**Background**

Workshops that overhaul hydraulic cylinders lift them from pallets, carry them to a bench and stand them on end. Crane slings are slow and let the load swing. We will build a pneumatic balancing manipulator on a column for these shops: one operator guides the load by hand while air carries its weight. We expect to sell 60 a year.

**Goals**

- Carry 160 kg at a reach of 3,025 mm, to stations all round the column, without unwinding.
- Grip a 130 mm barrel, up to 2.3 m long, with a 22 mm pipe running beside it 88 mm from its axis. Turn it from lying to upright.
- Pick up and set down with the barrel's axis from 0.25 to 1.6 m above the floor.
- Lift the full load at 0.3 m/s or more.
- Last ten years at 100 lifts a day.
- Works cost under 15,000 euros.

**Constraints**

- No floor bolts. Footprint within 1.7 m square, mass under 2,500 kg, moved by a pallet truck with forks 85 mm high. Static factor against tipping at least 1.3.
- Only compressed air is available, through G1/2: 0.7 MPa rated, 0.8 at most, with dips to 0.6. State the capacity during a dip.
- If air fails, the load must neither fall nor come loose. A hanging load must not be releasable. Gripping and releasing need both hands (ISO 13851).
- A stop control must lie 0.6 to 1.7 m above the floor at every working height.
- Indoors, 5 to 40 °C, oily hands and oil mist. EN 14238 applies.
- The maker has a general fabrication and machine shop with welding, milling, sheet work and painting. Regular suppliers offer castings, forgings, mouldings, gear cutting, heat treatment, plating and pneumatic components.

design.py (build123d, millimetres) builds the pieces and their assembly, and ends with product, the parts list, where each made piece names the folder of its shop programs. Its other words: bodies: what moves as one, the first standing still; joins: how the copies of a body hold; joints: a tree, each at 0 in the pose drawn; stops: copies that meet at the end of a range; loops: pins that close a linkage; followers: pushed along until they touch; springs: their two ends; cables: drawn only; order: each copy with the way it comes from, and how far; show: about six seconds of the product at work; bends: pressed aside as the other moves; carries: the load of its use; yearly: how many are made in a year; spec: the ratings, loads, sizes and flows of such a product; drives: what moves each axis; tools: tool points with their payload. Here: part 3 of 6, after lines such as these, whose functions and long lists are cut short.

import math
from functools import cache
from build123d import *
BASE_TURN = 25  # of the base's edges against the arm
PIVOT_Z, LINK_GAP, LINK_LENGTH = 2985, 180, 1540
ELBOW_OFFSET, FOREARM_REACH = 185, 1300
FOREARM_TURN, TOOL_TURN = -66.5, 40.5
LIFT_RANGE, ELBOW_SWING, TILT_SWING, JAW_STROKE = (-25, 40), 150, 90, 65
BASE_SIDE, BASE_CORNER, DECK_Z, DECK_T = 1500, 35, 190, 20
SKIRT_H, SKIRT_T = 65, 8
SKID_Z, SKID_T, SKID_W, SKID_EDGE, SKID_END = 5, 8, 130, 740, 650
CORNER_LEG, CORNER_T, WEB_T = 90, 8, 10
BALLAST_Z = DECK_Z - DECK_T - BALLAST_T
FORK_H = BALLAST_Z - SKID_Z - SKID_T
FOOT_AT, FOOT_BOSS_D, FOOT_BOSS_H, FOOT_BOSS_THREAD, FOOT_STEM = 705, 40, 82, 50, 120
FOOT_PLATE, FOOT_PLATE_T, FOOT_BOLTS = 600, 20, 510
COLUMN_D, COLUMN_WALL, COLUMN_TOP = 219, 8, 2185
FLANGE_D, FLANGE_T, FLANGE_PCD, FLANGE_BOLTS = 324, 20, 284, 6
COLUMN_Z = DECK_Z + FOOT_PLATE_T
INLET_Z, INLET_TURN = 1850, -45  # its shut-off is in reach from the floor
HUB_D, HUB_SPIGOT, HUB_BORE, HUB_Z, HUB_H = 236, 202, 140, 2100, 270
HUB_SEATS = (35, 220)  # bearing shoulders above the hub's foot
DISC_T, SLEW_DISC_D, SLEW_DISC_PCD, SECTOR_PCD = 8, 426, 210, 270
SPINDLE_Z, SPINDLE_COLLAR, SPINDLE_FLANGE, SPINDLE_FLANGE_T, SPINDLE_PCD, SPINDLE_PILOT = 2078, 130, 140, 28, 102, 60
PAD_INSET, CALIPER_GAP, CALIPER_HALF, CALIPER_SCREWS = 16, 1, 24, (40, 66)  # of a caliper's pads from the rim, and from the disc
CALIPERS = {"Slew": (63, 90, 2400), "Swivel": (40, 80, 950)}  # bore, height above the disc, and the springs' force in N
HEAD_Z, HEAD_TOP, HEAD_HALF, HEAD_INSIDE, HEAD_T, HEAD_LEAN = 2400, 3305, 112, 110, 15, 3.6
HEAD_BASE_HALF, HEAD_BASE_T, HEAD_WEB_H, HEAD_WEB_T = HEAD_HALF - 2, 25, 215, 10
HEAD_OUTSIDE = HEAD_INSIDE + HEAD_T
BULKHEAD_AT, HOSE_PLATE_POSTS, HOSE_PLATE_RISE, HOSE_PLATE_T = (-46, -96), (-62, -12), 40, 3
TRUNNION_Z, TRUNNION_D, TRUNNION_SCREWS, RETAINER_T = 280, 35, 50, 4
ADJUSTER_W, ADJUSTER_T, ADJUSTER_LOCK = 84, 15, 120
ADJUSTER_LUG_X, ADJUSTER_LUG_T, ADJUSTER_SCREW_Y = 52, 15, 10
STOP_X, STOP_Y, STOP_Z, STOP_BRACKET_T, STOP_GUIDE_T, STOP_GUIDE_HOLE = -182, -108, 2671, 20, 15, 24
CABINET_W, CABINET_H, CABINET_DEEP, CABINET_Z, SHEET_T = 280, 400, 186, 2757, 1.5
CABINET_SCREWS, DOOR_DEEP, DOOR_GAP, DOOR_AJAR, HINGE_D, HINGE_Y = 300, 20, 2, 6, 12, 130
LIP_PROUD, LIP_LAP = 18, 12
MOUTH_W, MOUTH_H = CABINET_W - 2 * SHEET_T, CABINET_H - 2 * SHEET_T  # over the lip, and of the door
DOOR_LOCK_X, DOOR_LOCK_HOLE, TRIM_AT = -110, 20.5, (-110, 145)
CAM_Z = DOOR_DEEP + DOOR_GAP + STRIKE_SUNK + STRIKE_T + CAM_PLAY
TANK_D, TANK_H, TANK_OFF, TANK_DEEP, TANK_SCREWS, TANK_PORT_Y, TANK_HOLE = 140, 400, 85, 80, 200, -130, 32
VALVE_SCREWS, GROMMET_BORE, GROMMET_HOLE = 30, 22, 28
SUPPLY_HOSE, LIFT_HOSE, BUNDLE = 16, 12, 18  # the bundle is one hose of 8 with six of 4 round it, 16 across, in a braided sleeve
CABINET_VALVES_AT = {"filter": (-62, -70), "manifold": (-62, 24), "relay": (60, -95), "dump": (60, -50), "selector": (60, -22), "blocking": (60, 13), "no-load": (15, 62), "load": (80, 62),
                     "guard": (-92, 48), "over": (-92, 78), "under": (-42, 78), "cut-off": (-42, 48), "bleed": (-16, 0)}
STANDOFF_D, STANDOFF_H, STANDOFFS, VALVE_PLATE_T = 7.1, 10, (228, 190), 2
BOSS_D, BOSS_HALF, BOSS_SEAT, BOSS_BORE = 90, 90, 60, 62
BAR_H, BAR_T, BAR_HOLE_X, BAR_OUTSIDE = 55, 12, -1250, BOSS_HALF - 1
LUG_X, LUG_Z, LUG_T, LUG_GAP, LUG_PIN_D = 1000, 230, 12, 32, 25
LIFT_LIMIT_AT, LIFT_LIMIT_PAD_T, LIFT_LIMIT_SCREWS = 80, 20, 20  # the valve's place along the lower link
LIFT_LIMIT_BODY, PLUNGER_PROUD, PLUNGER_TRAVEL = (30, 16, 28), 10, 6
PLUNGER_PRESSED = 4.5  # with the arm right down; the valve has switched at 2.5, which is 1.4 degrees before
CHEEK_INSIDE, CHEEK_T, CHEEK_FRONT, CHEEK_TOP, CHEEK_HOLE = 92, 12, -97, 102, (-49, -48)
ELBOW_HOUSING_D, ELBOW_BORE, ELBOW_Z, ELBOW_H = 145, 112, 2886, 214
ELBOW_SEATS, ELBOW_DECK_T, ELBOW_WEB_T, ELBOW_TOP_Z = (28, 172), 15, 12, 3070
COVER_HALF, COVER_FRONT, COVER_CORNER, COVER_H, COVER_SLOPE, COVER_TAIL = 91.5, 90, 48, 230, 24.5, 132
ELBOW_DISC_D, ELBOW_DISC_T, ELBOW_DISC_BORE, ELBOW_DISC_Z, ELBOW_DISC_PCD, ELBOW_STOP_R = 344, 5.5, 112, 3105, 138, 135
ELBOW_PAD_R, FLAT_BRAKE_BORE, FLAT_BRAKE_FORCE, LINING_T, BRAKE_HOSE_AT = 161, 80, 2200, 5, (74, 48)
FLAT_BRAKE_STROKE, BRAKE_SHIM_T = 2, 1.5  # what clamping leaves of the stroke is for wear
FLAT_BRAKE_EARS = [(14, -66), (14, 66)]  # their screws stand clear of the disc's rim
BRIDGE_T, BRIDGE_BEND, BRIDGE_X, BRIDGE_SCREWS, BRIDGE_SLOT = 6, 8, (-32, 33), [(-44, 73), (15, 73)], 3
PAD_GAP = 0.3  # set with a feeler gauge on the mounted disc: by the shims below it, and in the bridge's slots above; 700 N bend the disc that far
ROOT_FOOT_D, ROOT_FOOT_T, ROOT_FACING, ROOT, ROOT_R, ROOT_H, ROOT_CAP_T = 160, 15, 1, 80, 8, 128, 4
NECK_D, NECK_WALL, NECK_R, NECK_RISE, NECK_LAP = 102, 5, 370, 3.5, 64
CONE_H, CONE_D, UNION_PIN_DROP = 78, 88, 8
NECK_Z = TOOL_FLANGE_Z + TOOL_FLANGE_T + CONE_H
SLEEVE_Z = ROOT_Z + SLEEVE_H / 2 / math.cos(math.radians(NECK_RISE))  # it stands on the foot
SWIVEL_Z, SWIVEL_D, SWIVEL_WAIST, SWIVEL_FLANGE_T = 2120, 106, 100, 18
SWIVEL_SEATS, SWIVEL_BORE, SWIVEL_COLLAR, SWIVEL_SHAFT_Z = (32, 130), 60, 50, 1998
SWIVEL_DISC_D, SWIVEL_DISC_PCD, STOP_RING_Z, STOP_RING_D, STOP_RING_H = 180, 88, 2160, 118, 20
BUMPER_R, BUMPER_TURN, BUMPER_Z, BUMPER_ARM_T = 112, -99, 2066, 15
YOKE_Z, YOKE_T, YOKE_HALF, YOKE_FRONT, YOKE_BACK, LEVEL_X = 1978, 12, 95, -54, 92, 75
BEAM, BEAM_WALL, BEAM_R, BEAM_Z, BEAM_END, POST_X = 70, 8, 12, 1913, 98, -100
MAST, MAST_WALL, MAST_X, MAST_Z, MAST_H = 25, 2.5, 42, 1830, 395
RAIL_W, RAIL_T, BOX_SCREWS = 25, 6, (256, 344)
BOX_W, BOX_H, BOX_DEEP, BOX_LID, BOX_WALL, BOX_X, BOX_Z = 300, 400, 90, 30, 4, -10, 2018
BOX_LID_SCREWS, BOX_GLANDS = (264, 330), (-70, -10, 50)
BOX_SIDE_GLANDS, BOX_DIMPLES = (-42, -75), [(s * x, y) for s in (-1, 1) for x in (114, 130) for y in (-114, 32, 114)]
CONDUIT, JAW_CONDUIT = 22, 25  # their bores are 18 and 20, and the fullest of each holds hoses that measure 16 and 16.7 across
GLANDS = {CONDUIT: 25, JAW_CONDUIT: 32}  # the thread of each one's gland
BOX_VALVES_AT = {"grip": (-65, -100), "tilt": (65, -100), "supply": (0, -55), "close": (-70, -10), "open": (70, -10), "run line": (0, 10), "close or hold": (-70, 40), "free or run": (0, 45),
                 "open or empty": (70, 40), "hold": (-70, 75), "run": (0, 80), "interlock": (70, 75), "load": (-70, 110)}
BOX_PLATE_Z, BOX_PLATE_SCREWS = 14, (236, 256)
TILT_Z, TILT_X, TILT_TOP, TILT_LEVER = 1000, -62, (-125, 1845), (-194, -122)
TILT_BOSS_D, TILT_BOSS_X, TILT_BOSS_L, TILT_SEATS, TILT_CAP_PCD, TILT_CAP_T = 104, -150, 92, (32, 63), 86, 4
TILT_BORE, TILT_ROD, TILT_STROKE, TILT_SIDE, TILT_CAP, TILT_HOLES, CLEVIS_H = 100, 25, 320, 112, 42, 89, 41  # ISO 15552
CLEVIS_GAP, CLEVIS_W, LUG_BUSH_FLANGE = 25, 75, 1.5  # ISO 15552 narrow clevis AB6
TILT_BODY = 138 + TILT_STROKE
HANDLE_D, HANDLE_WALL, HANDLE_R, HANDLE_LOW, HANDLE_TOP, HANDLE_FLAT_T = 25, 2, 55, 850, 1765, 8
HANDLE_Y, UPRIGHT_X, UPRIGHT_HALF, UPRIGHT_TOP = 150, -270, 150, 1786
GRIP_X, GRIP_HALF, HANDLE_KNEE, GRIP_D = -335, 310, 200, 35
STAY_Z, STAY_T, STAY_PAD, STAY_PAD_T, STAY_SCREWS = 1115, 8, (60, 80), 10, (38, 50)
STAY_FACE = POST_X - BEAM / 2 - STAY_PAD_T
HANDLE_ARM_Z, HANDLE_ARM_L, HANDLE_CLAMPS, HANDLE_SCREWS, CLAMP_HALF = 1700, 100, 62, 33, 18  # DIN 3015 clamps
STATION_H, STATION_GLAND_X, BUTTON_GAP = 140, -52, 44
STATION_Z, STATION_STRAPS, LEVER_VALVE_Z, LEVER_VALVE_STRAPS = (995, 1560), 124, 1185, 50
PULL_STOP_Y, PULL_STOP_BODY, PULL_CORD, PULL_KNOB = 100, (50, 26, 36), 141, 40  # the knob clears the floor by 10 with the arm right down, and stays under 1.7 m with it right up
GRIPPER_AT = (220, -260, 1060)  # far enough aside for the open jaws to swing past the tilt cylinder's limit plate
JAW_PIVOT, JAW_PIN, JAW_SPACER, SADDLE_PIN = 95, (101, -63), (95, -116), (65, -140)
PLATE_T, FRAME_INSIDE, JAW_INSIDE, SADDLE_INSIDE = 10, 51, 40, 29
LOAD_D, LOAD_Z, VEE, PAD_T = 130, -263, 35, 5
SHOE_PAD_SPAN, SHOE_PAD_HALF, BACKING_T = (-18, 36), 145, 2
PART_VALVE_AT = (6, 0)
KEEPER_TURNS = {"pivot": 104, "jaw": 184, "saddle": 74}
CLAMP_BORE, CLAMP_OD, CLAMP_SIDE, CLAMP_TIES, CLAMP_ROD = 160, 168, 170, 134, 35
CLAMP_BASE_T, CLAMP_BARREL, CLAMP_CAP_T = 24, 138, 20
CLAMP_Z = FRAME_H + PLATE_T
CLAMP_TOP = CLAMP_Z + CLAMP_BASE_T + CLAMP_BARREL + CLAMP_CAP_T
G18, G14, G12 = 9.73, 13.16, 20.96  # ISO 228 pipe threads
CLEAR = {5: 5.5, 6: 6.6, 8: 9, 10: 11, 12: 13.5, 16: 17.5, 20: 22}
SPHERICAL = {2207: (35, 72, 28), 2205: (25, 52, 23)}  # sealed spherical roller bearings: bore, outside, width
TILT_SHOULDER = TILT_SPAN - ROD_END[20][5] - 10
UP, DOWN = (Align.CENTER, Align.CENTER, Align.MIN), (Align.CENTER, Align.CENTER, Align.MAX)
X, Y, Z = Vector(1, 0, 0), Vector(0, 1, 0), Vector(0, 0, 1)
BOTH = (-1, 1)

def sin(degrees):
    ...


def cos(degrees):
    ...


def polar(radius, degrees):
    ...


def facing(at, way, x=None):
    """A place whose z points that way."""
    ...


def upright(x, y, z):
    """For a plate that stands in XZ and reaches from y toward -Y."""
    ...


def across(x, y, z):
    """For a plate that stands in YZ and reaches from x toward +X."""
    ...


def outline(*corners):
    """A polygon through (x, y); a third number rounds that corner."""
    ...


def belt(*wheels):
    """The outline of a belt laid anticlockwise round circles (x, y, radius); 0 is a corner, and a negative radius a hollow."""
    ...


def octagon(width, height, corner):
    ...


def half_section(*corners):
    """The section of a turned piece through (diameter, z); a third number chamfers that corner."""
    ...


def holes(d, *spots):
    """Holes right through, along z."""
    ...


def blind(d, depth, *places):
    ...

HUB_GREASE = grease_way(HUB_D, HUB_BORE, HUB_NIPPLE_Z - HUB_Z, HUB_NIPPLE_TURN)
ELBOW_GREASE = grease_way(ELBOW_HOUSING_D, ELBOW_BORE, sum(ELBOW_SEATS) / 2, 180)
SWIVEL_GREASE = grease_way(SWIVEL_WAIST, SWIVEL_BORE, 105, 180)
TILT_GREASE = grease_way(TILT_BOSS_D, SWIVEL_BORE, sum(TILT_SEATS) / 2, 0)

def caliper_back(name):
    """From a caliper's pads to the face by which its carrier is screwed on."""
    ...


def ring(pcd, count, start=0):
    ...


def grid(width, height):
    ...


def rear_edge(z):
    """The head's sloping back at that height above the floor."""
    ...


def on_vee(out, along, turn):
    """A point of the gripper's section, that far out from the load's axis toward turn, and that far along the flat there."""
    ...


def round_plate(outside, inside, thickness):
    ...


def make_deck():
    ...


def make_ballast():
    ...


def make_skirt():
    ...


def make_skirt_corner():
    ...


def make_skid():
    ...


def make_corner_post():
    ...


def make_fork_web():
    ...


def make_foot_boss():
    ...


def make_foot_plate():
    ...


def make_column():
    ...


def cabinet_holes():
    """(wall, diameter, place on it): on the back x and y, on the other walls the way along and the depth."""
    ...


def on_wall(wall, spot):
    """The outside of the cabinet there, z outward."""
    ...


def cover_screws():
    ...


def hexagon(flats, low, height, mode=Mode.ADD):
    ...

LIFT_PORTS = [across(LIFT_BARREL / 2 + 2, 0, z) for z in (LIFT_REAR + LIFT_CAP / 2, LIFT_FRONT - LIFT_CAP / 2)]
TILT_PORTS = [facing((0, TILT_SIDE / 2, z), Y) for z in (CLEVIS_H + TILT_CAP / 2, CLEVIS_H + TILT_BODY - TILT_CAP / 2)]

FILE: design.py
def make_tilt_cylinder():
    """Along z from its clevis pin."""
    front = CLEVIS_H + TILT_BODY
    with BuildPart() as body:
        with BuildSketch(Plane.XY.offset(CLEVIS_H), Plane.XY.offset(front - TILT_CAP)):
            RectangleRounded(TILT_SIDE, TILT_SIDE, 8)
        extrude(amount=TILT_CAP)
        with BuildSketch(Plane.XY.offset(CLEVIS_H + TILT_CAP)):
            RectangleRounded(TILT_SIDE - 3, TILT_SIDE - 3, 12)
            for turn in range(0, 360, 90):
                with Locations(Rot(0, 0, turn) * Pos(TILT_SIDE / 2 - 2, 30)):
                    Rectangle(8, 5, mode=Mode.SUBTRACT)  # sensor slots
        extrude(amount=TILT_BODY - 2 * TILT_CAP)
        with Locations((0, 0, front)):
            Cylinder(27.5, 38, align=UP)
        blind(TILT_BORE, TILT_BODY - 2 * TILT_CAP, (0, 0, front - TILT_CAP))
        blind(TILT_ROD + 0.1, 90, (0, 0, front + 38))
        blind(10, 18, *[facing((x, y, z), Z * s) for x, y in grid(TILT_HOLES, TILT_HOLES) for z, s in ((CLEVIS_H, -1), (front, 1))])
        blind(G12, 14, *TILT_PORTS)
        blind(8, 28, *TILT_PORTS)
        for z in (CLEVIS_H + TILT_CAP + 3, front - TILT_CAP / 2 + 5):
            blind(8, 29, (0, TILT_SIDE / 2 - 23, z))
        blind(8, 2, *[port * Pos(30, 0) for port in TILT_PORTS])  # cushion screws
    return body.part


def make_tilt_rod():
    face, bore = CLEVIS_H + TILT_BODY - TILT_CAP - 1, TILT_BORE - 0.2
    back = face - (TILT_BODY - 2 * TILT_CAP - TILT_STROKE - 2)
    with BuildPart() as rod:
        revolve(half_section((0, back), (bore, back, 1), (bore, face, 1), (TILT_ROD, face), (TILT_ROD, TILT_SHOULDER), (20, TILT_SHOULDER), (20, TILT_SHOULDER + 40, 1), (0, TILT_SHOULDER + 40)), Axis.Z)
    return rod.part


def make_clevis():
    with BuildPart() as clevis:
        with BuildSketch(Plane.XY.offset(CLEVIS_H)):
            RectangleRounded(TILT_SIDE - 2, TILT_SIDE - 2, 8)
        extrude(amount=-12)
        with BuildSketch(Plane.YZ.offset(-CLEVIS_W / 2), Plane.YZ.offset(CLEVIS_GAP / 2)):
            add(belt((0, 0, 22), (34, CLEVIS_H - 12, 0), (-34, CLEVIS_H - 12, 0)))
            Circle(10, mode=Mode.SUBTRACT)
        extrude(amount=(CLEVIS_W - CLEVIS_GAP) / 2)
        holes(CLEAR[10], *grid(TILT_HOLES, TILT_HOLES))
    return clevis.part


GUIDE_EAR, GUIDE_LIP = 32, 6


def caliper_mounts(name):
    return [facing((0, caliper_back(name), z), Y) for z in CALIPER_SCREWS]


def caliper_pins(name):
    return [(s * 8, caliper_back(name) - 19) for s in BOTH]


def make_caliper_carrier(name):
    """The caliper floats on its two pins, between its lips."""
    back, middle, room = caliper_back(name), sum(CALIPER_SCREWS) / 2, GUIDE_EAR + 2 * CALIPER_GAP
    with BuildPart() as carrier:
        with Locations((0, back - 12.5, middle)):
            Box(32, 25, room + 2 * GUIDE_LIP)
        with Locations((0, back - 22, middle)):
            Box(32, 20, room, mode=Mode.SUBTRACT)
        with Locations(*[(x, y, middle) for x, y in caliper_pins(name)]):
            Cylinder(3, room)
        blind(8, 12, *caliper_mounts(name))
    return carrier.part


def make_caliper(name):
    """About the middle of its pads; the disc's rim lies toward +x, and the cylinder with its springs toward +z."""
    bore, top, _ = CALIPERS[name]
    with BuildPart() as body:
        with BuildSketch(Plane.XZ):
            add(outline((-14, -20, 3), (42, -20, 8), (42, 28, 5), (22, 28), (22, -9), (-14, -9)))
        extrude(amount=CALIPER_HALF, both=True)
        with BuildSketch(Plane.XY.offset(12)):
            RectangleRounded(bore + 8, bore + 8, bore / 8)
        extrude(amount=top - 12)
        with Locations((0, caliper_back(name) - 20, sum(CALIPER_SCREWS) / 2)):
            Box(28, 14, GUIDE_EAR)
        holes(6.05, *caliper_pins(name))
        with Locations((0, 0, -DISC_T / 2 - CALIPER_GAP)):
            Cylinder(13, 6, align=DOWN)  # fixed lining
        blind(bore + 0.1, 20, facing((0, 0, 12), -Z))
        blind(4, 14, (0, 0, top))  # push-in port
    return body.part


def make_caliper_piston(name):
    bore, pad = CALIPERS[name][0], DISC_T / 2 + CALIPER_GAP
    with BuildPart() as piston:
        revolve(half_section((0, pad), (26, pad), (26, 15), (bore, 15), (bore, 32), (0, 32)), Axis.Z)
    return piston.part


FLAT_BRAKE_H, FLAT_BRAKE_R, FLAT_BRAKE_WALL, FLAT_BRAKE_EAR_T = 16, FLAT_BRAKE_BORE / 2 + 4, 3, 6
FLAT_BRAKE_Z = ELBOW_TOP_Z + ELBOW_DECK_T + BRAKE_SHIM_T


def make_flat_brake():
    with BuildPart() as body:
        Cylinder(FLAT_BRAKE_R, FLAT_BRAKE_H, align=UP)
        for ear in FLAT_BRAKE_EARS:
            extrude(belt((0, 0, 24), (*ear, 8)), FLAT_BRAKE_EAR_T)
        blind(FLAT_BRAKE_BORE + 0.1, FLAT_BRAKE_H - 2 * FLAT_BRAKE_WALL, (0, 0, FLAT_BRAKE_H - FLAT_BRAKE_WALL))
        blind(50, FLAT_BRAKE_WALL, (0, 0, FLAT_BRAKE_H))  # its rim ends the stroke
        holes(CLEAR[6], *FLAT_BRAKE_EARS)
        blind(4, 5, facing((-FLAT_BRAKE_R, 0, 8), -X))  # push-in port
    return body.part


def make_flat_brake_piston():
    with BuildPart() as piston:
        with Locations((0, 0, FLAT_BRAKE_WALL)):
            Cylinder(FLAT_BRAKE_BORE / 2, FLAT_BRAKE_H - 2 * FLAT_BRAKE_WALL - FLAT_BRAKE_STROKE, align=UP)
            Box(20, 38, ELBOW_DISC_Z - PAD_GAP - FLAT_BRAKE_Z - FLAT_BRAKE_WALL, align=UP)  # lining
    return piston.part


def make_lining():
    with BuildPart() as lining:
        Box(18, 50, LINING_T, align=UP)
    return lining.part


def make_union_rotor():
    """Screwed in toward -z."""
    with BuildPart() as rotor:
        revolve(half_section((13, -13), (G12, -13, 0.8), (G12, 0), (30, 0), (30, 10), (26, 10), (26, 20), (32, 20), (32, 28), (26, 28), (26, 58), (13, 58)), Axis.Z)
    return rotor.part


def make_union_body():
    with BuildPart() as body:
        revolve(half_section((26.1, 10.2), (44, 10.2, 1), (44, 72, 2), (16, 72), (16, 58.2), (26.1, 58.2), (26.1, 28.05), (32.2, 28.05), (32.2, 19.95), (26.1, 19.95)), Axis.Z)
    return body.part


UNION_D, UNION_H, UNION_BARBS, UNION_PORTS = 56, 116, 6.5, 20
SIGNALS = ("control", "run", "load", "unload", "lower", "set down")
UNION_WAYS = [(30 + 60 * k, 34 + 11 * k) for k in range(len(SIGNALS))]  # the turn of each signal's passage, and the height of its ring groove


def make_tool_union_rotor():
    """The supply passes through its middle and six signals round it, each to a barb in the swivel shaft's bore."""
    with BuildPart() as rotor:
        revolve(half_section((5, -23), (6.4, -23), (6.4, -13), (24, -13, 0.8), (24, 0), (30, 0), (30, 10), (26, 10), (26, 16), (32, 16), (32, 24), (26, 24), (26, 98), (5, 98)), Axis.Z)
        for turn, z in UNION_WAYS:
            with Locations((*polar(UNION_BARBS, turn), -13)):
                Cylinder(1.6, 8, align=DOWN)
            blind(2.2, z + 23, (*polar(UNION_BARBS, turn), z + 2))
            blind(2, 13 - UNION_BARBS, Rot(0, 0, turn) * across(13, 0, z))
    return rotor.part


def make_tool_union_body():
    """All seven push-in ports are in its end, and a keyway runs down its side."""
    with BuildPart() as body:
        revolve(half_section((26.1, 10.2), (UNION_D, 10.2, 1), (UNION_D, UNION_H, 2), (8, UNION_H), (8, UNION_H - 14), (5, UNION_H - 14), (5, 98.2), (26.1, 98.2),
                             (26.1, 24.05), (32.2, 24.05), (32.2, 15.95), (26.1, 15.95)), Axis.Z)
        for turn, z in UNION_WAYS:
            blind(32, 4, (0, 0, z + 2))
            blind(2, UNION_PORTS, Rot(0, 0, turn) * across(UNION_PORTS, 0, z))
            blind(2.5, UNION_H - z + 2, (*polar(UNION_PORTS, turn), UNION_H))
            blind(4, 12, (*polar(UNION_PORTS, turn), UNION_H))
        with Locations((-UNION_D / 2, 0, 0)):
            Box(8, 6.4, UNION_H, align=UP, mode=Mode.SUBTRACT)
    return body.part


# ---------------------------------------------------------------- bought: valves, fittings and boxes
ELBOW_RISE, ELBOW_REACH, TAP_RISE, TAP_ASIDE, STRAIGHT_H, BULKHEAD_ENDS = 24, 26, 44, 4, 30, (-24, 44)


def make_elbow_fitting(thread, hose):
    """Screwed in toward -z; the hose leaves toward +x."""
    with BuildPart() as fitting:
        Cylinder(thread / 2, 9, align=DOWN)
        hexagon(thread + 3, 0, 7)
        Cylinder(hose / 2 + 4, ELBOW_RISE + hose / 2 + 5, align=UP)
        with Locations(across(0, 0, ELBOW_RISE)):
            Cylinder(hose / 2 + 3, ELBOW_REACH, align=UP)
        blind(hose, 16, across(ELBOW_REACH, 0, ELBOW_RISE))
        blind(hose - 2, ELBOW_REACH, across(ELBOW_REACH, 0, ELBOW_RISE))
        blind(hose - 3, ELBOW_RISE + 11, facing((0, 0, -9), -Z))
    return fitting.part


def make_valve_elbow(thread, hose, *sides):
    """An elbow with a valve in its head, and there a push-in port of 4 on each of these sides, if any."""
    with BuildPart() as fitting:
        add(make_elbow_fitting(thread, hose))
        with Locations((0, 0, ELBOW_RISE + hose / 2 + 4)):
            Cylinder(9, TAP_RISE - ELBOW_RISE - hose / 2 - 4, align=UP)
        for side in sides:
            blind(4, 9, (0, side * TAP_ASIDE, TAP_RISE))
    return fitting.part


SENSOR_H = 20
SENSOR_PORTS = {1: across(28, 0, 15), 2: across(28, 0, 6)}


def make_grip_sensor():
    """A banjo under the throttle of the jaws' exhausting side: it joins 1 to 2 once the piston has stalled and the pressure there is gone"""
    with BuildPart() as banjo:
        Cylinder(G14 / 2, 9, align=DOWN)
        Cylinder(10, SENSOR_H, align=UP)
        with Locations((0, 0, 1)):
            Box(28, 12, SENSOR_H - 1, align=(Align.MIN, Align.CENTER, Align.MIN))
        holes(6, (0, 0))
        blind(G14, 11, (0, 0, SENSOR_H))
        blind(4, 10, *SENSOR_PORTS.values())
    return banjo.part


def make_straight_fitting(thread, hose):
    with BuildPart() as fitting:
        revolve(half_section((0, -9), (thread, -9), (thread, 0), (hose + 6, 0), (hose + 6, STRAIGHT_H, 1), (0, STRAIGHT_H)), Axis.Z)
        hexagon(thread + 3, 0, 7)
        holes(hose - 3, (0, 0))
        blind(hose, 18, (0, 0, STRAIGHT_H))
    return fitting.part


def make_bulkhead():
    """Its collar lies on z = 0."""
    low, high = BULKHEAD_ENDS
    with BuildPart() as fitting:
        revolve(half_section((0, low), (20, low, 1), (20, high, 1), (0, high)), Axis.Z)
        hexagon(24, 0, 6)
        holes(LIFT_HOSE - 2, (0, 0))
        blind(LIFT_HOSE, 16, (0, 0, high), facing((0, 0, low), -Z))
    return fitting.part

def make_silencer():
    with BuildPart() as silencer:
        Cylinder(G12 / 2, 9, align=DOWN)
        hexagon(24, 0, 5)
    return silencer.part


def make_inlet():
    with BuildPart() as inlet:
        revolve(half_section((11, -32), (13, -32), (13, -12), (G12, -12), (G12, 0), (26, 0), (26, 12), (40, 12, 2), (40, 52, 2), (26, 52), (26, 78, 2), (16, 78), (16, 98, 1), (11, 98)), Axis.Z)
    return inlet.part


# Valves that are screwed on a plate: length, width, height, and along the top from -x to +x the push-in ports with their hoses
# The ports are numbered as in ISO 11727: 1 is the supply, 2 and 4 are outlets, and 3 is the exhaust; pilot 12 joins 1 to 2, pilot 14 joins 1 to 4, and pilot 10 shuts 1.
# Every 3/2 valve joins 2 to 3 at rest and 2 to 1 when piloted, and may be fed at any port.
VALVES = {
    "filter": (88, 55, 60, {1: SUPPLY_HOSE, "lift": SUPPLY_HOSE, "tool": 8, "store": 8}),
    "regulator": (60, 45, 50, {1: 8, 2: 8}),
    "relay": (70, 55, 60, {1: SUPPLY_HOSE, 12: 8, 2: SUPPLY_HOSE}),
    "blocking": (70, 40, 40, {"upper": LIFT_HOSE, 1: SUPPLY_HOSE, "lower": LIFT_HOSE}),
    "impulse": (66, 26, 40, {3: 8, 2: 8, 1: 8}),
    "spring": (66, 26, 40, {3: 8, 2: 8, 1: 8}),
    "centred": (66, 26, 40, {4: 8, 1: 8, 2: 8}),
    "logic": (48, 18, 30, {3: 4, 2: 4, 1: 4, 12: 4}),
    "bleed": (48, 18, 30, {2: 8, 1: 8, 12: 4}),
    "shuttle": (48, 18, 30, {"a": 4, 2: 4, "b": 4}),
    "two-hand": (66, 26, 40, {"a": 4, 2: 4, "b": 4}),
    "store manifold": (112, 24, 25, {"guard": 4, "tank": 8, 1: 8, "no-load": 8, "load": 8}),
    "tool manifold": (88, 24, 25, {"grip": 8, "part": 4, 1: 8, "tilt": 8}),
    "signal manifold": (60, 18, 25, {"brake": 4, "handle": 4, 1: 4, "self": 4, "arm": 4}),
}
END_PILOTS = {"blocking": {12: 1}, "impulse": {10: -1, 12: 1}, "spring": {12: 1}, "centred": {14: -1, 12: 1}}  # for hose 4, at the -x or the +x end
VALVE_MOUNTS = [facing((s * VALVE_SCREWS / 2, 0, 0), -Z) for s in BOTH]
PORT_H, PILOT_REACH = 10, 46


def top_ports(kind):
    length, _, height, hoses = VALVES[kind]
    return {name: Pos((k + 0.5) * length / len(hoses) - length / 2, 0, height + PORT_H) for k, name in enumerate(hoses)}


def end_pilots(kind):
    return {name: facing((side * PILOT_REACH, 0, VALVES[kind][2] / 2), X * side) for name, side in END_PILOTS.get(kind, {}).items()}


def valve_block(kind, *bosses):
    """Two tapped holes beneath, and its ports. Each boss is the way that it points from the middle, its diameter and its reach."""
    length, width, height, hoses = VALVES[kind]
    with BuildPart() as block:
        with BuildSketch():
            RectangleRounded(length, width, 4)
        extrude(amount=height)
        for direction, d, reach in bosses:
            with Locations(facing((0, 0, height / 2), direction)):
                Cylinder(d / 2, reach, align=UP)
        for name, mouth in top_ports(kind).items():
            with Locations(mouth):
                Cylinder(hoses[name] / 2 + 2, PORT_H, align=DOWN)
            blind(hoses[name], 16, mouth)
        for mouth in end_pilots(kind).values():
            blind(4, 12, mouth)
        blind(5, 12, *VALVE_MOUNTS)
    return block.part


def make_filter_regulator():
    return valve_block("filter", (-Y, 44, 100), (-Y, 12, 112), (Y, 36, 75))  # bowl, drain and knob


def make_regulator():
    return valve_block("regulator", (Y, 44, 48), (Y, 28, 75))  # bonnet and knob


def make_relay_valve():
    return valve_block("relay", (-Y, 56, 48))  # diaphragm


def make_blocking_valve():
    return valve_block("blocking", (X, 28, PILOT_REACH))


def make_pilot_valve():
    return valve_block("impulse", *[(X * s, 22, PILOT_REACH) for s in BOTH])


def make_centred_valve():
    return valve_block("centred", *[(X * s, 25, PILOT_REACH) for s in BOTH])  # its caps hold the centring springs


def make_spring_valve():
    return valve_block("spring", (X, 22, PILOT_REACH), (-X, 14, 37))


def make_threshold_valve():
    return valve_block("logic", (Y, 12, 17))  # the knob that sets its spring


def make_bleed_valve():
    return valve_block("bleed", (-Y, 10, 17))  # the throttle's screw


PART_VALVE_D, PART_VALVE_PORTS = 20, 18


def make_part_valve():
    """Screwed in toward -z; its plunger is drawn pressed in by the load."""
    neck, tip = BACKING_T - PLATE_T, -PLATE_T - PAD_T
    with BuildPart() as valve:
        revolve(half_section((0, tip), (5, tip, 1), (5, neck), (10, neck, 0.6), (10, 0), (PART_VALVE_D, 0), (PART_VALVE_D, 30, 1), (0, 30)), Axis.Z)
        blind(4, 6, *[across(PART_VALVE_D / 2, 0, PART_VALVE_PORTS + 2.5 * s) for s in BOTH])
    return valve.part


LIFT_LIMIT_PORTS = {name: facing((5 * s, 0, -LIFT_LIMIT_BODY[2]), -Z) for name, s in ((1, -1), (2, 1))}


def make_lift_limit_valve():
    """Its plunger leaves the face at z = 0. It is set in its slots once the elbow is levelled"""
    with BuildPart() as valve:
        Box(*LIFT_LIMIT_BODY, align=DOWN)
        with BuildSketch(Plane.XZ):
            with Locations(*[(s * LIFT_LIMIT_SCREWS / 2, -LIFT_LIMIT_BODY[2] / 2) for s in BOTH]):
                SlotCenterToCenter(6, CLEAR[5], rotation=90)
        extrude(amount=LIFT_LIMIT_BODY[1], both=True, mode=Mode.SUBTRACT)
        blind(8.1, 3, (0, 0, 0))
        blind(10.1, 3 + PLUNGER_TRAVEL, (0, 0, -3))
        blind(4, 7, *LIFT_LIMIT_PORTS.values())
    return valve.part


def make_lift_limit_plunger():
    with BuildPart() as plunger:
        revolve(half_section((0, -6), (10, -6), (10, -3), (8, -3), (8, PLUNGER_PROUD, 2), (0, PLUNGER_PROUD)), Axis.Z)
    return plunger.part


def make_trim_valve():
    """Its neck passes the wall at z = -1.5 to 0, and its knob hangs outside."""
    with BuildPart() as valve:
        revolve(half_section((0, -36), (20, -36), (20, -SHEET_T), (12, -SHEET_T), (12, 14), (6, 14), (6, 20), (0, 20)), Axis.Z)
    return valve.part


def make_trim_knob():
    with BuildPart() as knob:
        revolve(half_section((5.92, 15), (14, 15), (14, 22), (36, 26), (36, 42, 4), (12, 42), (12, 54, 2), (0, 54), (0, 20), (5.92, 20)), Axis.Z)
    return knob.part


TANK_TOP, TANK_PORT = facing((0, TANK_H / 2 + 10, 0), Y), facing((2 - TANK_OFF, TANK_PORT_Y, 0), -X)


def make_tank():
    """Along y; its two feet look toward -x."""
    with BuildPart() as tank:
        Cylinder(TANK_D / 2, TANK_H, rotation=(90, 0, 0))
        fillet(tank.edges().filter_by(GeomType.CIRCLE), 50)
        with Locations(*[across(-TANK_OFF, s * TANK_SCREWS / 2, 0) for s in BOTH]):
            Cylinder(14, 20, align=UP)
        with Locations(facing((0, -TANK_H / 2, 0), -Y)):
            Cylinder(9, 36)  # drain
        with Locations(TANK_TOP):
            Cylinder(11, 12, align=DOWN)
        with Locations(TANK_PORT):
            Cylinder(15, 18, align=DOWN)
        with BuildPart(mode=Mode.SUBTRACT) as room:
            Cylinder(TANK_D / 2 - 3, TANK_H - 6, rotation=(90, 0, 0))
            fillet(room.edges().filter_by(GeomType.CIRCLE), 47)
        blind(8, 14, *[facing((-TANK_OFF, s * TANK_SCREWS / 2, 0), -X) for s in BOTH])
        blind(G14, 30, TANK_TOP)
        blind(G12, 30, TANK_PORT)
    return tank.part


def make_relief_valve():
    with BuildPart() as valve:
        revolve(half_section((0, -9), (G14, -9), (G14, 0), (15, 0), (15, 34, 1), (8, 34), (8, 40, 1), (0, 40)), Axis.Z)
        hexagon(17, 0, 7)
    return valve.part


def make_grommet(bore, hole, wall):
    """The wall lies just below z = 0."""
    with BuildPart() as grommet:
        revolve(half_section((bore, -wall - 2.5), (hole + 3, -wall - 2.5, 0.8), (hole + 3, -wall), (hole, -wall), (hole, 0), (hole + 6, 0), (hole + 6, 3, 1), (bore, 3)), Axis.Z)
    return grommet.part


def make_hinge_half(fixed):
    """A weld-on hinge along y; the wing lies on the wall at -x."""
    way = -1 if fixed else 1
    with BuildPart() as half:
        with Locations((0, 15 * way, 0)):
            Cylinder(HINGE_D / 2 - 0.5, 30, rotation=(90, 0, 0))
        with Locations((2 - HINGE_D / 2, 15 * way, 9 * way)):
            Box(4, 30, 16)
        with Locations((0, 10, 0)):
            Cylinder(3 if fixed else 3.05, 20, rotation=(90, 0, 0), mode=Mode.ADD if fixed else Mode.SUBTRACT)
    return half.part


def make_door_lock():
    with BuildPart() as lock:
        revolve(half_section((16.1, -4), (28, -4, 1), (28, 0), (20, 0), (20, 17, 1), (12.1, 17), (12.1, 0), (16.1, 0)), Axis.Z)
    return lock.part


def make_lock_spindle():
    with BuildPart() as spindle:
        revolve(half_section((0, -4), (16, -4), (16, 0), (12, 0), (12, 17.05), (14, 17.05), (14, CAM_Z), (0, CAM_Z)), Axis.Z)
        with Locations((0, 0, CAM_Z)):
            Box(8, 8, 3, align=UP)
        blind(6, 14, (0, 0, CAM_Z + 3))
        with Locations((0, 0, -4)):
            Box(10, 3, 4, mode=Mode.SUBTRACT)
    return spindle.part


def make_lock_cam():
    with BuildPart() as cam:
        with BuildSketch():
            add(belt((0, 0, 9), (0, 18, 7)))
            Rectangle(8.1, 8.1, mode=Mode.SUBTRACT)
        extrude(amount=3)
    return cam.part


BOX_MOUNTS = [facing((x, y, 0), -Z) for x, y in grid(*BOX_SCREWS)]
BOX_BOSSES = [Pos(x, y, BOX_PLATE_Z) for x, y in grid(*BOX_PLATE_SCREWS)]
BOX_PORTS = [*[facing((x, -BOX_H / 2, BOX_DEEP / 2), -Y) for x in BOX_GLANDS],
             *[facing((s * BOX_W / 2, y, BOX_DEEP / 2), X * s, spout) for s, y, spout in zip(BOTH, BOX_SIDE_GLANDS, (-Z, Y))]]
TO_JAWS, TO_FAR_HANDLE, TO_NEAR_HANDLE, TO_TILT, TO_ARM = range(len(BOX_PORTS))
BOX_THREADS = [GLANDS[JAW_CONDUIT if k == TO_JAWS else CONDUIT] for k in range(len(BOX_PORTS))]


def make_box():
    with BuildPart() as box:
        extrude(octagon(BOX_W, BOX_H, 16), BOX_DEEP)
        with BuildSketch(Plane.XY.offset(BOX_WALL)):
            add(octagon(BOX_W - 2 * BOX_WALL, BOX_H - 2 * BOX_WALL, 14))
            with Locations(*grid(BOX_W - 22, BOX_H - 48)):
                RectangleRounded(36, 56, 6, mode=Mode.SUBTRACT)  # corner posts
        extrude(amount=BOX_DEEP, mode=Mode.SUBTRACT)
        with Locations(*grid(BOX_W - 36, BOX_H - 110)):
            Box(18, 22, 3, mode=Mode.SUBTRACT)  # knock-outs
        with Locations(*[(s * (BOX_W / 2 - k), 0) for s in BOTH for k in (6, 14)]):
            Box(2, BOX_H - 150, 2, mode=Mode.SUBTRACT)  # mounting grooves
        with Locations(*[(0, 8 * k) for k in (-1, 0, 1)]):
            Box(BOX_W - 80, 2, 2, mode=Mode.SUBTRACT)
        blind(4, 2, *[facing((x, y, 0), -Z) for x, y in BOX_DIMPLES])  # drilling marks
        blind(6, 14, *BOX_MOUNTS)
        blind(6, 16, *[(x, y, BOX_DEEP) for x, y in grid(*BOX_LID_SCREWS)])
        for d, port in zip(BOX_THREADS, BOX_PORTS):
            blind(d, BOX_WALL, port)
        with Locations(*[(x, y, BOX_WALL) for x, y in grid(*BOX_PLATE_SCREWS)]):
            Cylinder(7, BOX_PLATE_Z - BOX_WALL, align=UP)
        blind(5, 12, *BOX_BOSSES)
    return box.part


def make_box_lid():
    with BuildPart() as lid:
        extrude(octagon(BOX_W, BOX_H, 16), BOX_LID)
        chamfer(lid.faces().sort_by(Axis.Z)[-1].edges(), 3)
        with BuildSketch():
            add(octagon(BOX_W - 2 * BOX_WALL, BOX_H - 2 * BOX_WALL, 14))
            with Locations(*grid(BOX_W - 22, BOX_H - 48)):
                RectangleRounded(36, 56, 6, mode=Mode.SUBTRACT)
        extrude(amount=BOX_LID - BOX_WALL, mode=Mode.SUBTRACT)
        holes(CLEAR[6], *grid(*BOX_LID_SCREWS))
        blind(12, BOX_LID - 10, *[(x, y, BOX_LID) for x, y in grid(*BOX_LID_SCREWS)])
        with Locations((-70, -100, BOX_LID), (70, -100, BOX_LID)):
            Cylinder(14, 14, align=UP)  # pressure selector and grip indicator
    return lid.part


GLAND_H, GLAND_SEAT, GLAND_RISE, GLAND_REACH = 28, 6, 26, 40


def make_gland(conduit):
    """The conduit ends on its seat, and the way on through its thread is wider than the conduit's bore."""
    d = GLANDS[conduit]
    with BuildPart() as gland:
        revolve(half_section((conduit - 3, -8), (d, -8), (d, 0), (d + 7, 0), (d + 7, 8), (d + 4, 8), (d + 4, GLAND_H, 1), (conduit, GLAND_H), (conduit, GLAND_SEAT), (conduit - 3, GLAND_SEAT)), Axis.Z)
    return gland.part


def make_elbow_gland():
    """The conduit leaves toward +x."""
    d, bend = GLANDS[CONDUIT], GLAND_RISE - 8
    with BuildPart() as gland:
        revolve(half_section((CONDUIT - 3, -8), (d, -8), (d, 0), (d + 7, 0), (d + 7, 8), (CONDUIT - 3, 8)), Axis.Z)
        with BuildSketch(Plane.XY.offset(8)):
            Circle(d / 2)
            Circle((CONDUIT - 3) / 2, mode=Mode.SUBTRACT)
        revolve(axis=Axis((bend, 0, 8), Y), revolution_arc=90)
        with Locations(across(bend, 0, GLAND_RISE)):
            add(round_plate(d + 4, CONDUIT, GLAND_REACH - bend))
    return gland.part


def strap_saddle(height, straps):
    """The black foot of a unit that is strapped to an upright, about that tube's axis."""
    with BuildPart() as foot:
        with Locations((-22, 0, 0)):
            Box(26, 44, height)
        holes(HANDLE_D, (0, 0))
        with Locations(*[(0, 0, s * straps / 2) for s in BOTH]):
            add(make_strap(), mode=Mode.SUBTRACT)
    return foot.part


def make_strap():
    with BuildPart() as strap:
        with BuildSketch():
            add(belt((0, 0, HANDLE_D / 2 + 1.5), (-16, 10, 4), (-16, -10, 4)))
            add(belt((0, 0, HANDLE_D / 2), (-16, 10, 2.5), (-16, -10, 2.5)), mode=Mode.SUBTRACT)
        extrude(amount=4, both=True)
    return strap.part


def make_station_foot():
    return strap_saddle(STATION_H, STATION_STRAPS)


STATION_PORTS = [facing((STATION_GLAND_X, 0, s * STATION_H / 2), Z * s) for s in BOTH]


def make_station():
    """Two air push-buttons in a box, which is tapped for a gland at each end; a lower station exhausts through its free hole."""
    with BuildPart() as station:
        with Locations((-55, 0, 0)):
            Box(40, 52, STATION_H)
        fillet(station.edges().filter_by(Axis.X), 5)
        with Locations(*[facing((-75, 0, s * BUTTON_GAP / 2), -X) for s in BOTH]):
            Cylinder(14.5, 11, align=UP)
            Cylinder(11, 13, align=UP)
        screws = [facing((-75, y, z), -X) for y, z in grid(36, 122)]
        blind(8, 3, *screws)
        with Locations(*[at * Pos(0, 0, -3) for at in screws]):
            Cylinder(3, 2.2, align=UP)  # the lid's screws
        blind(GLANDS[CONDUIT], 12, *STATION_PORTS)
    return station.part


def make_stop_button():
    """The mushroom head on a far station's lower button"""
    with BuildPart() as head:
        revolve(half_section((0, 0), (22, 0), (22, 5), (40, 8), (40, 16, 3), (0, 16)), Axis.Z)
    return head.part


PULL_STOP_PORTS = [facing((8 * s, -PULL_STOP_BODY[1] / 2, 22), -Y) for s in BOTH]


def make_pull_stop():
    """Screwed under the handle's flat; its cord and knob hang along z."""
    end = PULL_CORD + PULL_KNOB
    with BuildPart() as stop:
        Box(*PULL_STOP_BODY, align=UP)
        revolve(half_section((0, 30), (14, 30), (14, 46), (3, 46), (3, PULL_CORD), (30, PULL_CORD, 4), (30, end, 4), (0, end)), Axis.Z)
        blind(5, 12, *VALVE_MOUNTS)
        blind(4, 12, *PULL_STOP_PORTS)
    return stop.part


def make_lever_valve():
    with BuildPart() as valve:
        add(strap_saddle(90, LEVER_VALVE_STRAPS))
        with Locations(facing((-35, 0, -28), -X)):
            Cylinder(13, 16, align=UP)
            Cone(11, 5, 32, align=UP)
            Cylinder(3.5, 80, align=UP)
        with Locations((-41, 0, 20)):
            Box(12, 30, 44)
        with Locations(*[facing((-47, 0, z), -X) for z in (12, 26)]):
            Cylinder(5, 7, align=UP)  # exhaust silencers
    return valve.part


def make_tube_clamp():
    """One half, on the +z side of a tube along y."""
    with BuildPart() as half:
        with Locations((0, 0, 0.3)):
            Box(48, 30, CLAMP_HALF - 0.3, align=UP)
        Cylinder(HANDLE_D / 2, 30, rotation=(90, 0, 0), mode=Mode.SUBTRACT)
        holes(CLEAR[6], *[(s * HANDLE_SCREWS / 2, 0) for s in BOTH])
    return half.part


def make_grip():
    return round_plate(GRIP_D, HANDLE_D - 0.8, HANDLE_TOP - HANDLE_R - HANDLE_LOW)


PLUG_D = HANDLE_D - 2 * HANDLE_WALL + 0.09  # over the ribs


def make_tube_insert():
    return round_plate(PLUG_D, 8, 20)


def make_tube_plug():
    with BuildPart() as plug:
        revolve(half_section((0, -10), (PLUG_D, -10, 1), (PLUG_D, 0), (HANDLE_D, 0), (HANDLE_D, 6, 3), (0, 6)), Axis.Z)
    return plug.part


def make_mast_plug():
    with BuildPart() as plug:
        with BuildSketch():
            RectangleRounded(MAST, MAST, 4)
        extrude(amount=4)
        with BuildSketch():
            RectangleRounded(MAST - 2 * MAST_WALL + 0.08, MAST - 2 * MAST_WALL + 0.08, 1.54)  # over the ribs
        extrude(amount=-10)
    return plug.part


def make_levelling_foot():
    with BuildPart() as foot:
        revolve(half_section((0, 0), (70, 0), (70, 5), (34, 12), (20, 12), (20, FOOT_STEM, 1), (0, FOOT_STEM)), Axis.Z)
        hexagon(22, 12, 8)
    return foot.part


def make_workpiece():
    """The hydraulic cylinder that is being carried: along z from the gripper's middle, with its pipe toward +y."""
    rear, gland, eye, pipe = -900, 1030, 1215, 88
    with BuildPart() as load:
        revolve(half_section((0, rear), (LOAD_D, rear, 8), (LOAD_D, 775), (LOAD_D + 3, 780), (LOAD_D + 3, 815), (LOAD_D, 820), (LOAD_D, gland, 3), (80, gland), (80, gland - 4), (75, gland - 4),
                             (75, 1110), (82, 1115), (82, 1140), (36, 1175), (0, 1175)), Axis.Z)
        with Locations(across(0, 0, eye), across(0, 0, rear - 45)):
            Cylinder(55, 38)
            Cylinder(31, 56)
            Cylinder(23, 56, mode=Mode.SUBTRACT)
        for z, d in ((gland - 45, 40), (rear + 50, 30)):
            with Locations(facing((0, 0, z), Y)):
                Cylinder(d / 2, pipe + 20, align=UP)
        with Locations((0, pipe, rear + 50)):
            Cylinder(11, gland - rear - 95, align=UP)
    return load.part


# ---------------------------------------------------------------- places
BASE = Rot(0, 0, BASE_TURN)
SIDES = [BASE * Rot(0, 0, 90 * k) for k in range(4)]
DIAGONALS = [side * Rot(0, 0, 45) for side in SIDES]
HUB = BASE * Pos(0, 0, HUB_Z)
SLEW_SEATS = [HUB * facing((0, 0, z), Z * s) for s, z in zip(BOTH, HUB_SEATS)]
SLEW_UNION = facing((0, 0, SPINDLE_Z), -Z)
COLUMN = BASE * Rot(0, 0, INLET_TURN)
INLET = COLUMN * facing((0, COLUMN_D / 2, INLET_Z), Y)
SLEW_CALIPER = Pos(SLEW_DISC_D / 2 - PAD_INSET, 0, HUB_Z + HUB_H + DISC_T / 2)
SPINDLE_PORT = Pos(0, 0, HEAD_Z + HEAD_BASE_T - 3)
BACK = Vector(cos(HEAD_LEAN), 0, sin(HEAD_LEAN))
CABINET = facing((rear_edge(CABINET_Z), 0, CABINET_Z), BACK)
LIP_Z = CABINET_DEEP - (LIP_PROUD + LIP_LAP) / 2
DOOR_AXIS = CABINET * Pos(MOUTH_W / 2 + HINGE_D / 2, 0, CABINET_DEEP + DOOR_GAP / 2)
DOOR_SWING = DOOR_AXIS * Rot(0, DOOR_AJAR, 0)
DOOR = DOOR_SWING * facing((-MOUTH_W / 2 - HINGE_D / 2, 0, DOOR_GAP / 2 + DOOR_DEEP), -Z)
DOOR_LOCK = DOOR * Pos(DOOR_LOCK_X, 0, 0)
CABINET_VALVES = {name: CABINET * Pos(x, y, STANDOFF_H + VALVE_PLATE_T) for name, (x, y) in CABINET_VALVES_AT.items()}
GROMMETS = [CABINET * on_wall(wall, spot) for wall, d, spot in cabinet_holes() if d == GROMMET_HOLE]
TRIM = CABINET * on_wall("floor", TRIM_AT)
TANK = CABINET * Pos(CABINET_W / 2 + TANK_OFF, 0, TANK_DEEP)
HOSE_PLATE = Pos(0, 0, HEAD_TOP + HOSE_PLATE_RISE)
BULKHEAD = HOSE_PLATE * Pos(*BULKHEAD_AT, HOSE_PLATE_T)
ARM, ELBOW = Pos(0, 0, PIVOT_Z), Pos(-LINK_LENGTH, 0, PIVOT_Z)
PIVOTS = [facing((x, 0, z), Y) for z in (PIVOT_Z, PIVOT_Z - LINK_GAP) for x in (0, -LINK_LENGTH)]  # upper link, then lower; head end first
TRUNNIONS = [facing((0, 0, PIVOT_Z + s * TRUNNION_Z), Y) for s in (1, -1)]
LUG_PINS = [facing((-LUG_X, 0, PIVOT_Z + s * LUG_Z), Y) for s in (1, -1)]
LIFTS = [facing((0, 0, PIVOT_Z + s * TRUNNION_Z), (-LUG_X, 0, s * (LUG_Z - TRUNNION_Z)), (LUG_Z - TRUNNION_Z, 0, s * LUG_X)) for s in (1, -1)]
LIFT_FEEDS = [LIFTS[0] * LIFT_PORTS[1] * Rot(0, 0, -90), LIFTS[1] * LIFT_PORTS[0] * Rot(0, 0, 180)]  # the upper cylinder pulls, the lower one pushes
LIFT_LIMIT = Location((0, HEAD_INSIDE - LIFT_LIMIT_PAD_T - LIFT_LIMIT_BODY[1] / 2, PIVOT_Z - LINK_GAP), (0, LIFT_RANGE[0], 0)) * Pos(-LIFT_LIMIT_AT, 0, PLUNGER_PRESSED - PLUNGER_PROUD - BAR_H / 2)
LIFT_LIMIT_SEAT = LIFT_LIMIT * upright(0, LIFT_LIMIT_BODY[1] / 2, -LIFT_LIMIT_BODY[2] / 2)
STOP_EYE = Pos(STOP_X, STOP_Y, PIVOT_Z)
ELBOW_AXIS = Pos(-LINK_LENGTH - ELBOW_OFFSET, 0, 0)
ELBOW_BEARINGS = [ELBOW_AXIS * facing((0, 0, ELBOW_Z + z), Z * s) for s, z in zip(BOTH, ELBOW_SEATS)]
ELBOW_TOP = ELBOW_AXIS * Pos(0, 0, ELBOW_TOP_Z + ELBOW_DECK_T)
FLAT_BRAKE = ELBOW_AXIS * Pos(ELBOW_PAD_R, 0, FLAT_BRAKE_Z)
BRIDGE_SCREWS_AT = [ELBOW * facing((x, s * (CHEEK_INSIDE + CHEEK_T + BRIDGE_T), z), Y * s) for s in BOTH for x, z in BRIDGE_SCREWS]
FORE = ELBOW_AXIS * Rot(0, 0, FOREARM_TURN)
ELBOW_DISC = FORE * facing((0, 0, ELBOW_DISC_Z + ELBOW_DISC_T), -Z)
SLEEVE_AXIS = FORE * Pos(ROOT / 2, 0, SLEEVE_Z) * Rot(0, -NECK_RISE, 0)
WRIST = FORE * Pos(FOREARM_REACH, 0, 0)
SWIVEL_BEARINGS = [WRIST * facing((0, 0, SWIVEL_Z + z), Z * s) for s, z in zip(BOTH, SWIVEL_SEATS)]
SWIVEL_DISC = WRIST * facing((0, 0, SWIVEL_Z), -Z)
TOOL = WRIST * Rot(0, 0, TOOL_TURN)
BUMPER = TOOL * Location((0, 0, BUMPER_Z), (0, 0, BUMPER_TURN))
SWIVEL_PAD = (0, SWIVEL_DISC_D / 2 - PAD_INSET, SWIVEL_Z - DISC_T / 2)
SWIVEL_CALIPER = TOOL * facing(SWIVEL_PAD, -Z, Y)
CALIPERS_AT = {"Slew": SLEW_CALIPER, "Swivel": SWIVEL_CALIPER}
UNION_PIN = WRIST * facing((-NECK_D / 2, 0, NECK_Z - UNION_PIN_DROP), -X)
BOX = TOOL * facing((BOX_X, YOKE_BACK + MAST + RAIL_T, BOX_Z), Y, -X)
BOX_VALVES = {name: BOX * Pos(x, y, BOX_PLATE_Z + VALVE_PLATE_T) for name, (x, y) in BOX_VALVES_AT.items()}
BOX_GLANDS_AT = [BOX * port for port in BOX_PORTS]
MAST_ENDS = [TOOL * facing((MAST_X, YOKE_BACK + MAST / 2, z), Z * s) for z, s in ((MAST_Z, -1), (MAST_Z + MAST_H, 1))]
YOKE_PIN = TOOL * upright(0, 0, BEAM_Z)
TILT_BOSS = TOOL * across(TILT_BOSS_X, 0, TILT_Z)
TILT_BEARINGS = [TILT_BOSS * facing((0, 0, z), Z * s) for s, z in zip(BOTH, TILT_SEATS)]
TILT_CAP_AT = TILT_BOSS * facing((0, 0, 0), -Z)
TILT_PIN, TILT_EYE = TOOL * across(TILT_X, *TILT_TOP), TOOL * across(TILT_X, TILT_LEVER[0], TILT_Z + TILT_LEVER[1])
TILTER = TOOL * facing((TILT_X, *TILT_TOP), (0, TILT_LEVER[0] - TILT_TOP[0], TILT_Z + TILT_LEVER[1] - TILT_TOP[1]))
TILT_FEEDS = [TILTER * port * Rot(0, 0, turn) for port, turn in zip(TILT_PORTS, (90, 55))]
LIMIT_STUDS = [TILTER * Pos(s * TILT_HOLES / 2, s * TILT_HOLES / 2, CLEVIS_H + TILT_BODY) for s in BOTH]
HANDLE = TOOL * Pos(UPRIGHT_X, HANDLE_Y, HANDLE_LOW)
PULL_STOP = HANDLE * facing((0, PULL_STOP_Y, -HANDLE_FLAT_T), -Z, Y)
UPRIGHTS = [TOOL * Pos(UPRIGHT_X, HANDLE_Y + s * UPRIGHT_HALF, 0) for s in BOTH]
HANDLE_SEAT = UPRIGHTS[0] * upright(0, 0, HANDLE_ARM_Z)
STAY_SEAT = TOOL * facing((STAY_FACE, 0, STAY_Z), -X)
STATIONS = [at * Pos(0, 0, z) for at in UPRIGHTS for z in STATION_Z]  # near, then far; the lower one first
STATION_GLANDS = [at * port for k, at in enumerate(STATIONS) for port in STATION_PORTS[1 - k % 2:]]  # on each upright from the bottom up
LEVER_VALVE = UPRIGHTS[0] * Pos(0, 0, LEVER_VALVE_Z)
GRIPPER = TOOL * Pos(*GRIPPER_AT)
HALVES = [GRIPPER, GRIPPER * Rot(0, 0, 180)]  # right, left
JAW_EYE = (JAW_PIVOT + JAW_PIN[0], JAW_PIN[1])
KEPT_PINS = {"pivot": ((JAW_PIVOT, 0), FRAME_INSIDE), "jaw": (JAW_EYE, JAW_INSIDE), "saddle": (SADDLE_PIN, SADDLE_INSIDE)}
KEEPERS = [YOKE_PIN * Location((0, 0, BEAM / 2 + 0.5 + PLATE_T), (0, 0, 45)),
           *[half * facing((x, inside + PLATE_T, z), Y) * Rot(0, 0, -KEEPER_TURNS[kind]) for kind, ((x, z), inside) in KEPT_PINS.items() for half in HALVES]]
CLAMP_PORTS = [GRIPPER * across(CLAMP_SIDE / 2, 0, CLAMP_Z + CLAMP_BASE_T / 2), GRIPPER * across(CLAMP_OD / 2, 0, CLAMP_TOP - CLAMP_CAP_T / 2)]
CLAMP_FEEDS = [CLAMP_PORTS[0] * Pos(0, 0, SENSOR_H), CLAMP_PORTS[1]]  # the lower one opens the jaws, and the upper one shuts them
NIPPLES = [HUB * HUB_GREASE[0], ELBOW_AXIS * Pos(0, 0, ELBOW_Z) * ELBOW_GREASE[0], WRIST * Pos(0, 0, SWIVEL_Z) * SWIVEL_GREASE[0], TILT_BOSS * TILT_GREASE[0]]


def both_ends(at, reach):
    """The two faces at that reach along a place's z, each looking outward."""
    return [at * facing((0, 0, s * reach), Z * s) for s in BOTH]


def vee_face(out, turn, way):
    """A flat that faces the load; x runs along it, upward if way is 1."""
    x, z = on_vee(out, 0, turn)
    return facing((x, 0, z), (cos(turn), 0, sin(turn)), Vector(-sin(turn), 0, cos(turn)) * way)


def spread(at, spots, z, way=Z):
    return [at * facing((x, y, z), way) for x, y in spots]


def many(piece, places):
    return [place * piece for place in places]


LINK_SEATS = [end for pivot in PIVOTS for end in both_ends(pivot, BOSS_SEAT + SPHERICAL[2207][2] / 2)]
SHOE_FACES = [half * vee_face(LOAD_D / 2 + PAD_T, -VEE, 1) for half in HALVES]
BACKING_FACES = [half * vee_face(LOAD_D / 2 + PAD_T, 90 - VEE, -1) for half in HALVES]
PART_VALVE = BACKING_FACES[1] * Pos(*PART_VALVE_AT, PLATE_T)
COVER_SEATS = [[ELBOW_TOP * facing((x, s * COVER_HALF, z), Y * s) for s in BOTH] for x, z in cover_screws()]  # lower, upper
PIN_ENDS = [*[end for pivot in PIVOTS[0::2] for end in both_ends(pivot, HEAD_OUTSIDE + ADJUSTER_T)], *[end for pivot in PIVOTS[1::2] for end in both_ends(pivot, CHEEK_INSIDE + CHEEK_T)],
            *[end for pin in LUG_PINS for end in both_ends(pin, LUG_GAP / 2 + LUG_T)]]
TRUNNION_ENDS = [end for shaft in TRUNNIONS for end in both_ends(shaft, HEAD_OUTSIDE)]
RETAINER_SCREWS_AT = [at for end in TRUNNION_ENDS for at in spread(end, grid(TRUNNION_SCREWS, TRUNNION_SCREWS), RETAINER_T)]
LOCK_SCREWS = both_ends(facing((0, 0, PIVOT_Z - ADJUSTER_LOCK), Y), HEAD_OUTSIDE + ADJUSTER_T)
LEVELLERS = [facing((sx * ADJUSTER_W / 2, sy * (HEAD_OUTSIDE + ADJUSTER_SCREW_Y), PIVOT_Z - LINK_GAP), X * sx, Z) for sy in BOTH for sx in BOTH]

FOOT_BOLTS_AT = spread(BASE, grid(FOOT_BOLTS, FOOT_BOLTS), COLUMN_Z)
FLANGE_BOLTS_AT = spread(BASE, ring(FLANGE_PCD, FLANGE_BOLTS, 45), COLUMN_TOP + FLANGE_T)
HEAD_SCREWS_AT = spread(Pos(), ring(SPINDLE_PCD, 8, 22.5), HEAD_Z + HEAD_BASE_T)

if __name__ == "__main__":
    assembly = Compound(children=[
        BASE * Pos(0, 0, DECK_Z - DECK_T) * make_deck(),  # Deck-1
        BASE * Pos(0, 0, BALLAST_Z) * make_ballast(),  # Ballast slab-1
        *many(make_skirt(), [side * Pos(0, (BASE_SIDE - SKIRT_T) / 2, DECK_Z - DECK_T - SKIRT_H / 2) for side in SIDES]),  # Skirt
        *many(make_skirt_corner(), [side * Pos(0, (BASE_SIDE - BASE_CORNER) * cos(45) - SKIRT_T / 2, DECK_Z - DECK_T - SKIRT_H / 2) for side in DIAGONALS]),  # Skirt corner
        *many(make_corner_post(), [side * Pos(SKID_END - CORNER_T, SKID_END - CORNER_T, SKID_Z + SKID_T) for side in SIDES]),  # Corner post
        *many(make_fork_web(), [side * across(-WEB_T / 2, SKID_EDGE - SKID_W / 2, BALLAST_Z - FORK_H / 2) for side in SIDES]),  # Fork web
        *many(make_skid(), [side * Pos(0, SKID_EDGE, SKID_Z) for side in SIDES]),  # Skid
        *many(make_foot_boss(), [side * Pos(FOOT_AT, FOOT_AT, DECK_Z - DECK_T - FOOT_BOSS_H) for side in SIDES]),  # Foot boss
        *many(make_levelling_foot(), [side * Pos(FOOT_AT, FOOT_AT, 0) for side in SIDES]),  # Levelling foot
        BASE * Pos(0, 0, DECK_Z) * make_foot_plate(),  # Foot plate-1
        COLUMN * Pos(0, 0, COLUMN_Z) * make_column(),  # Column-1
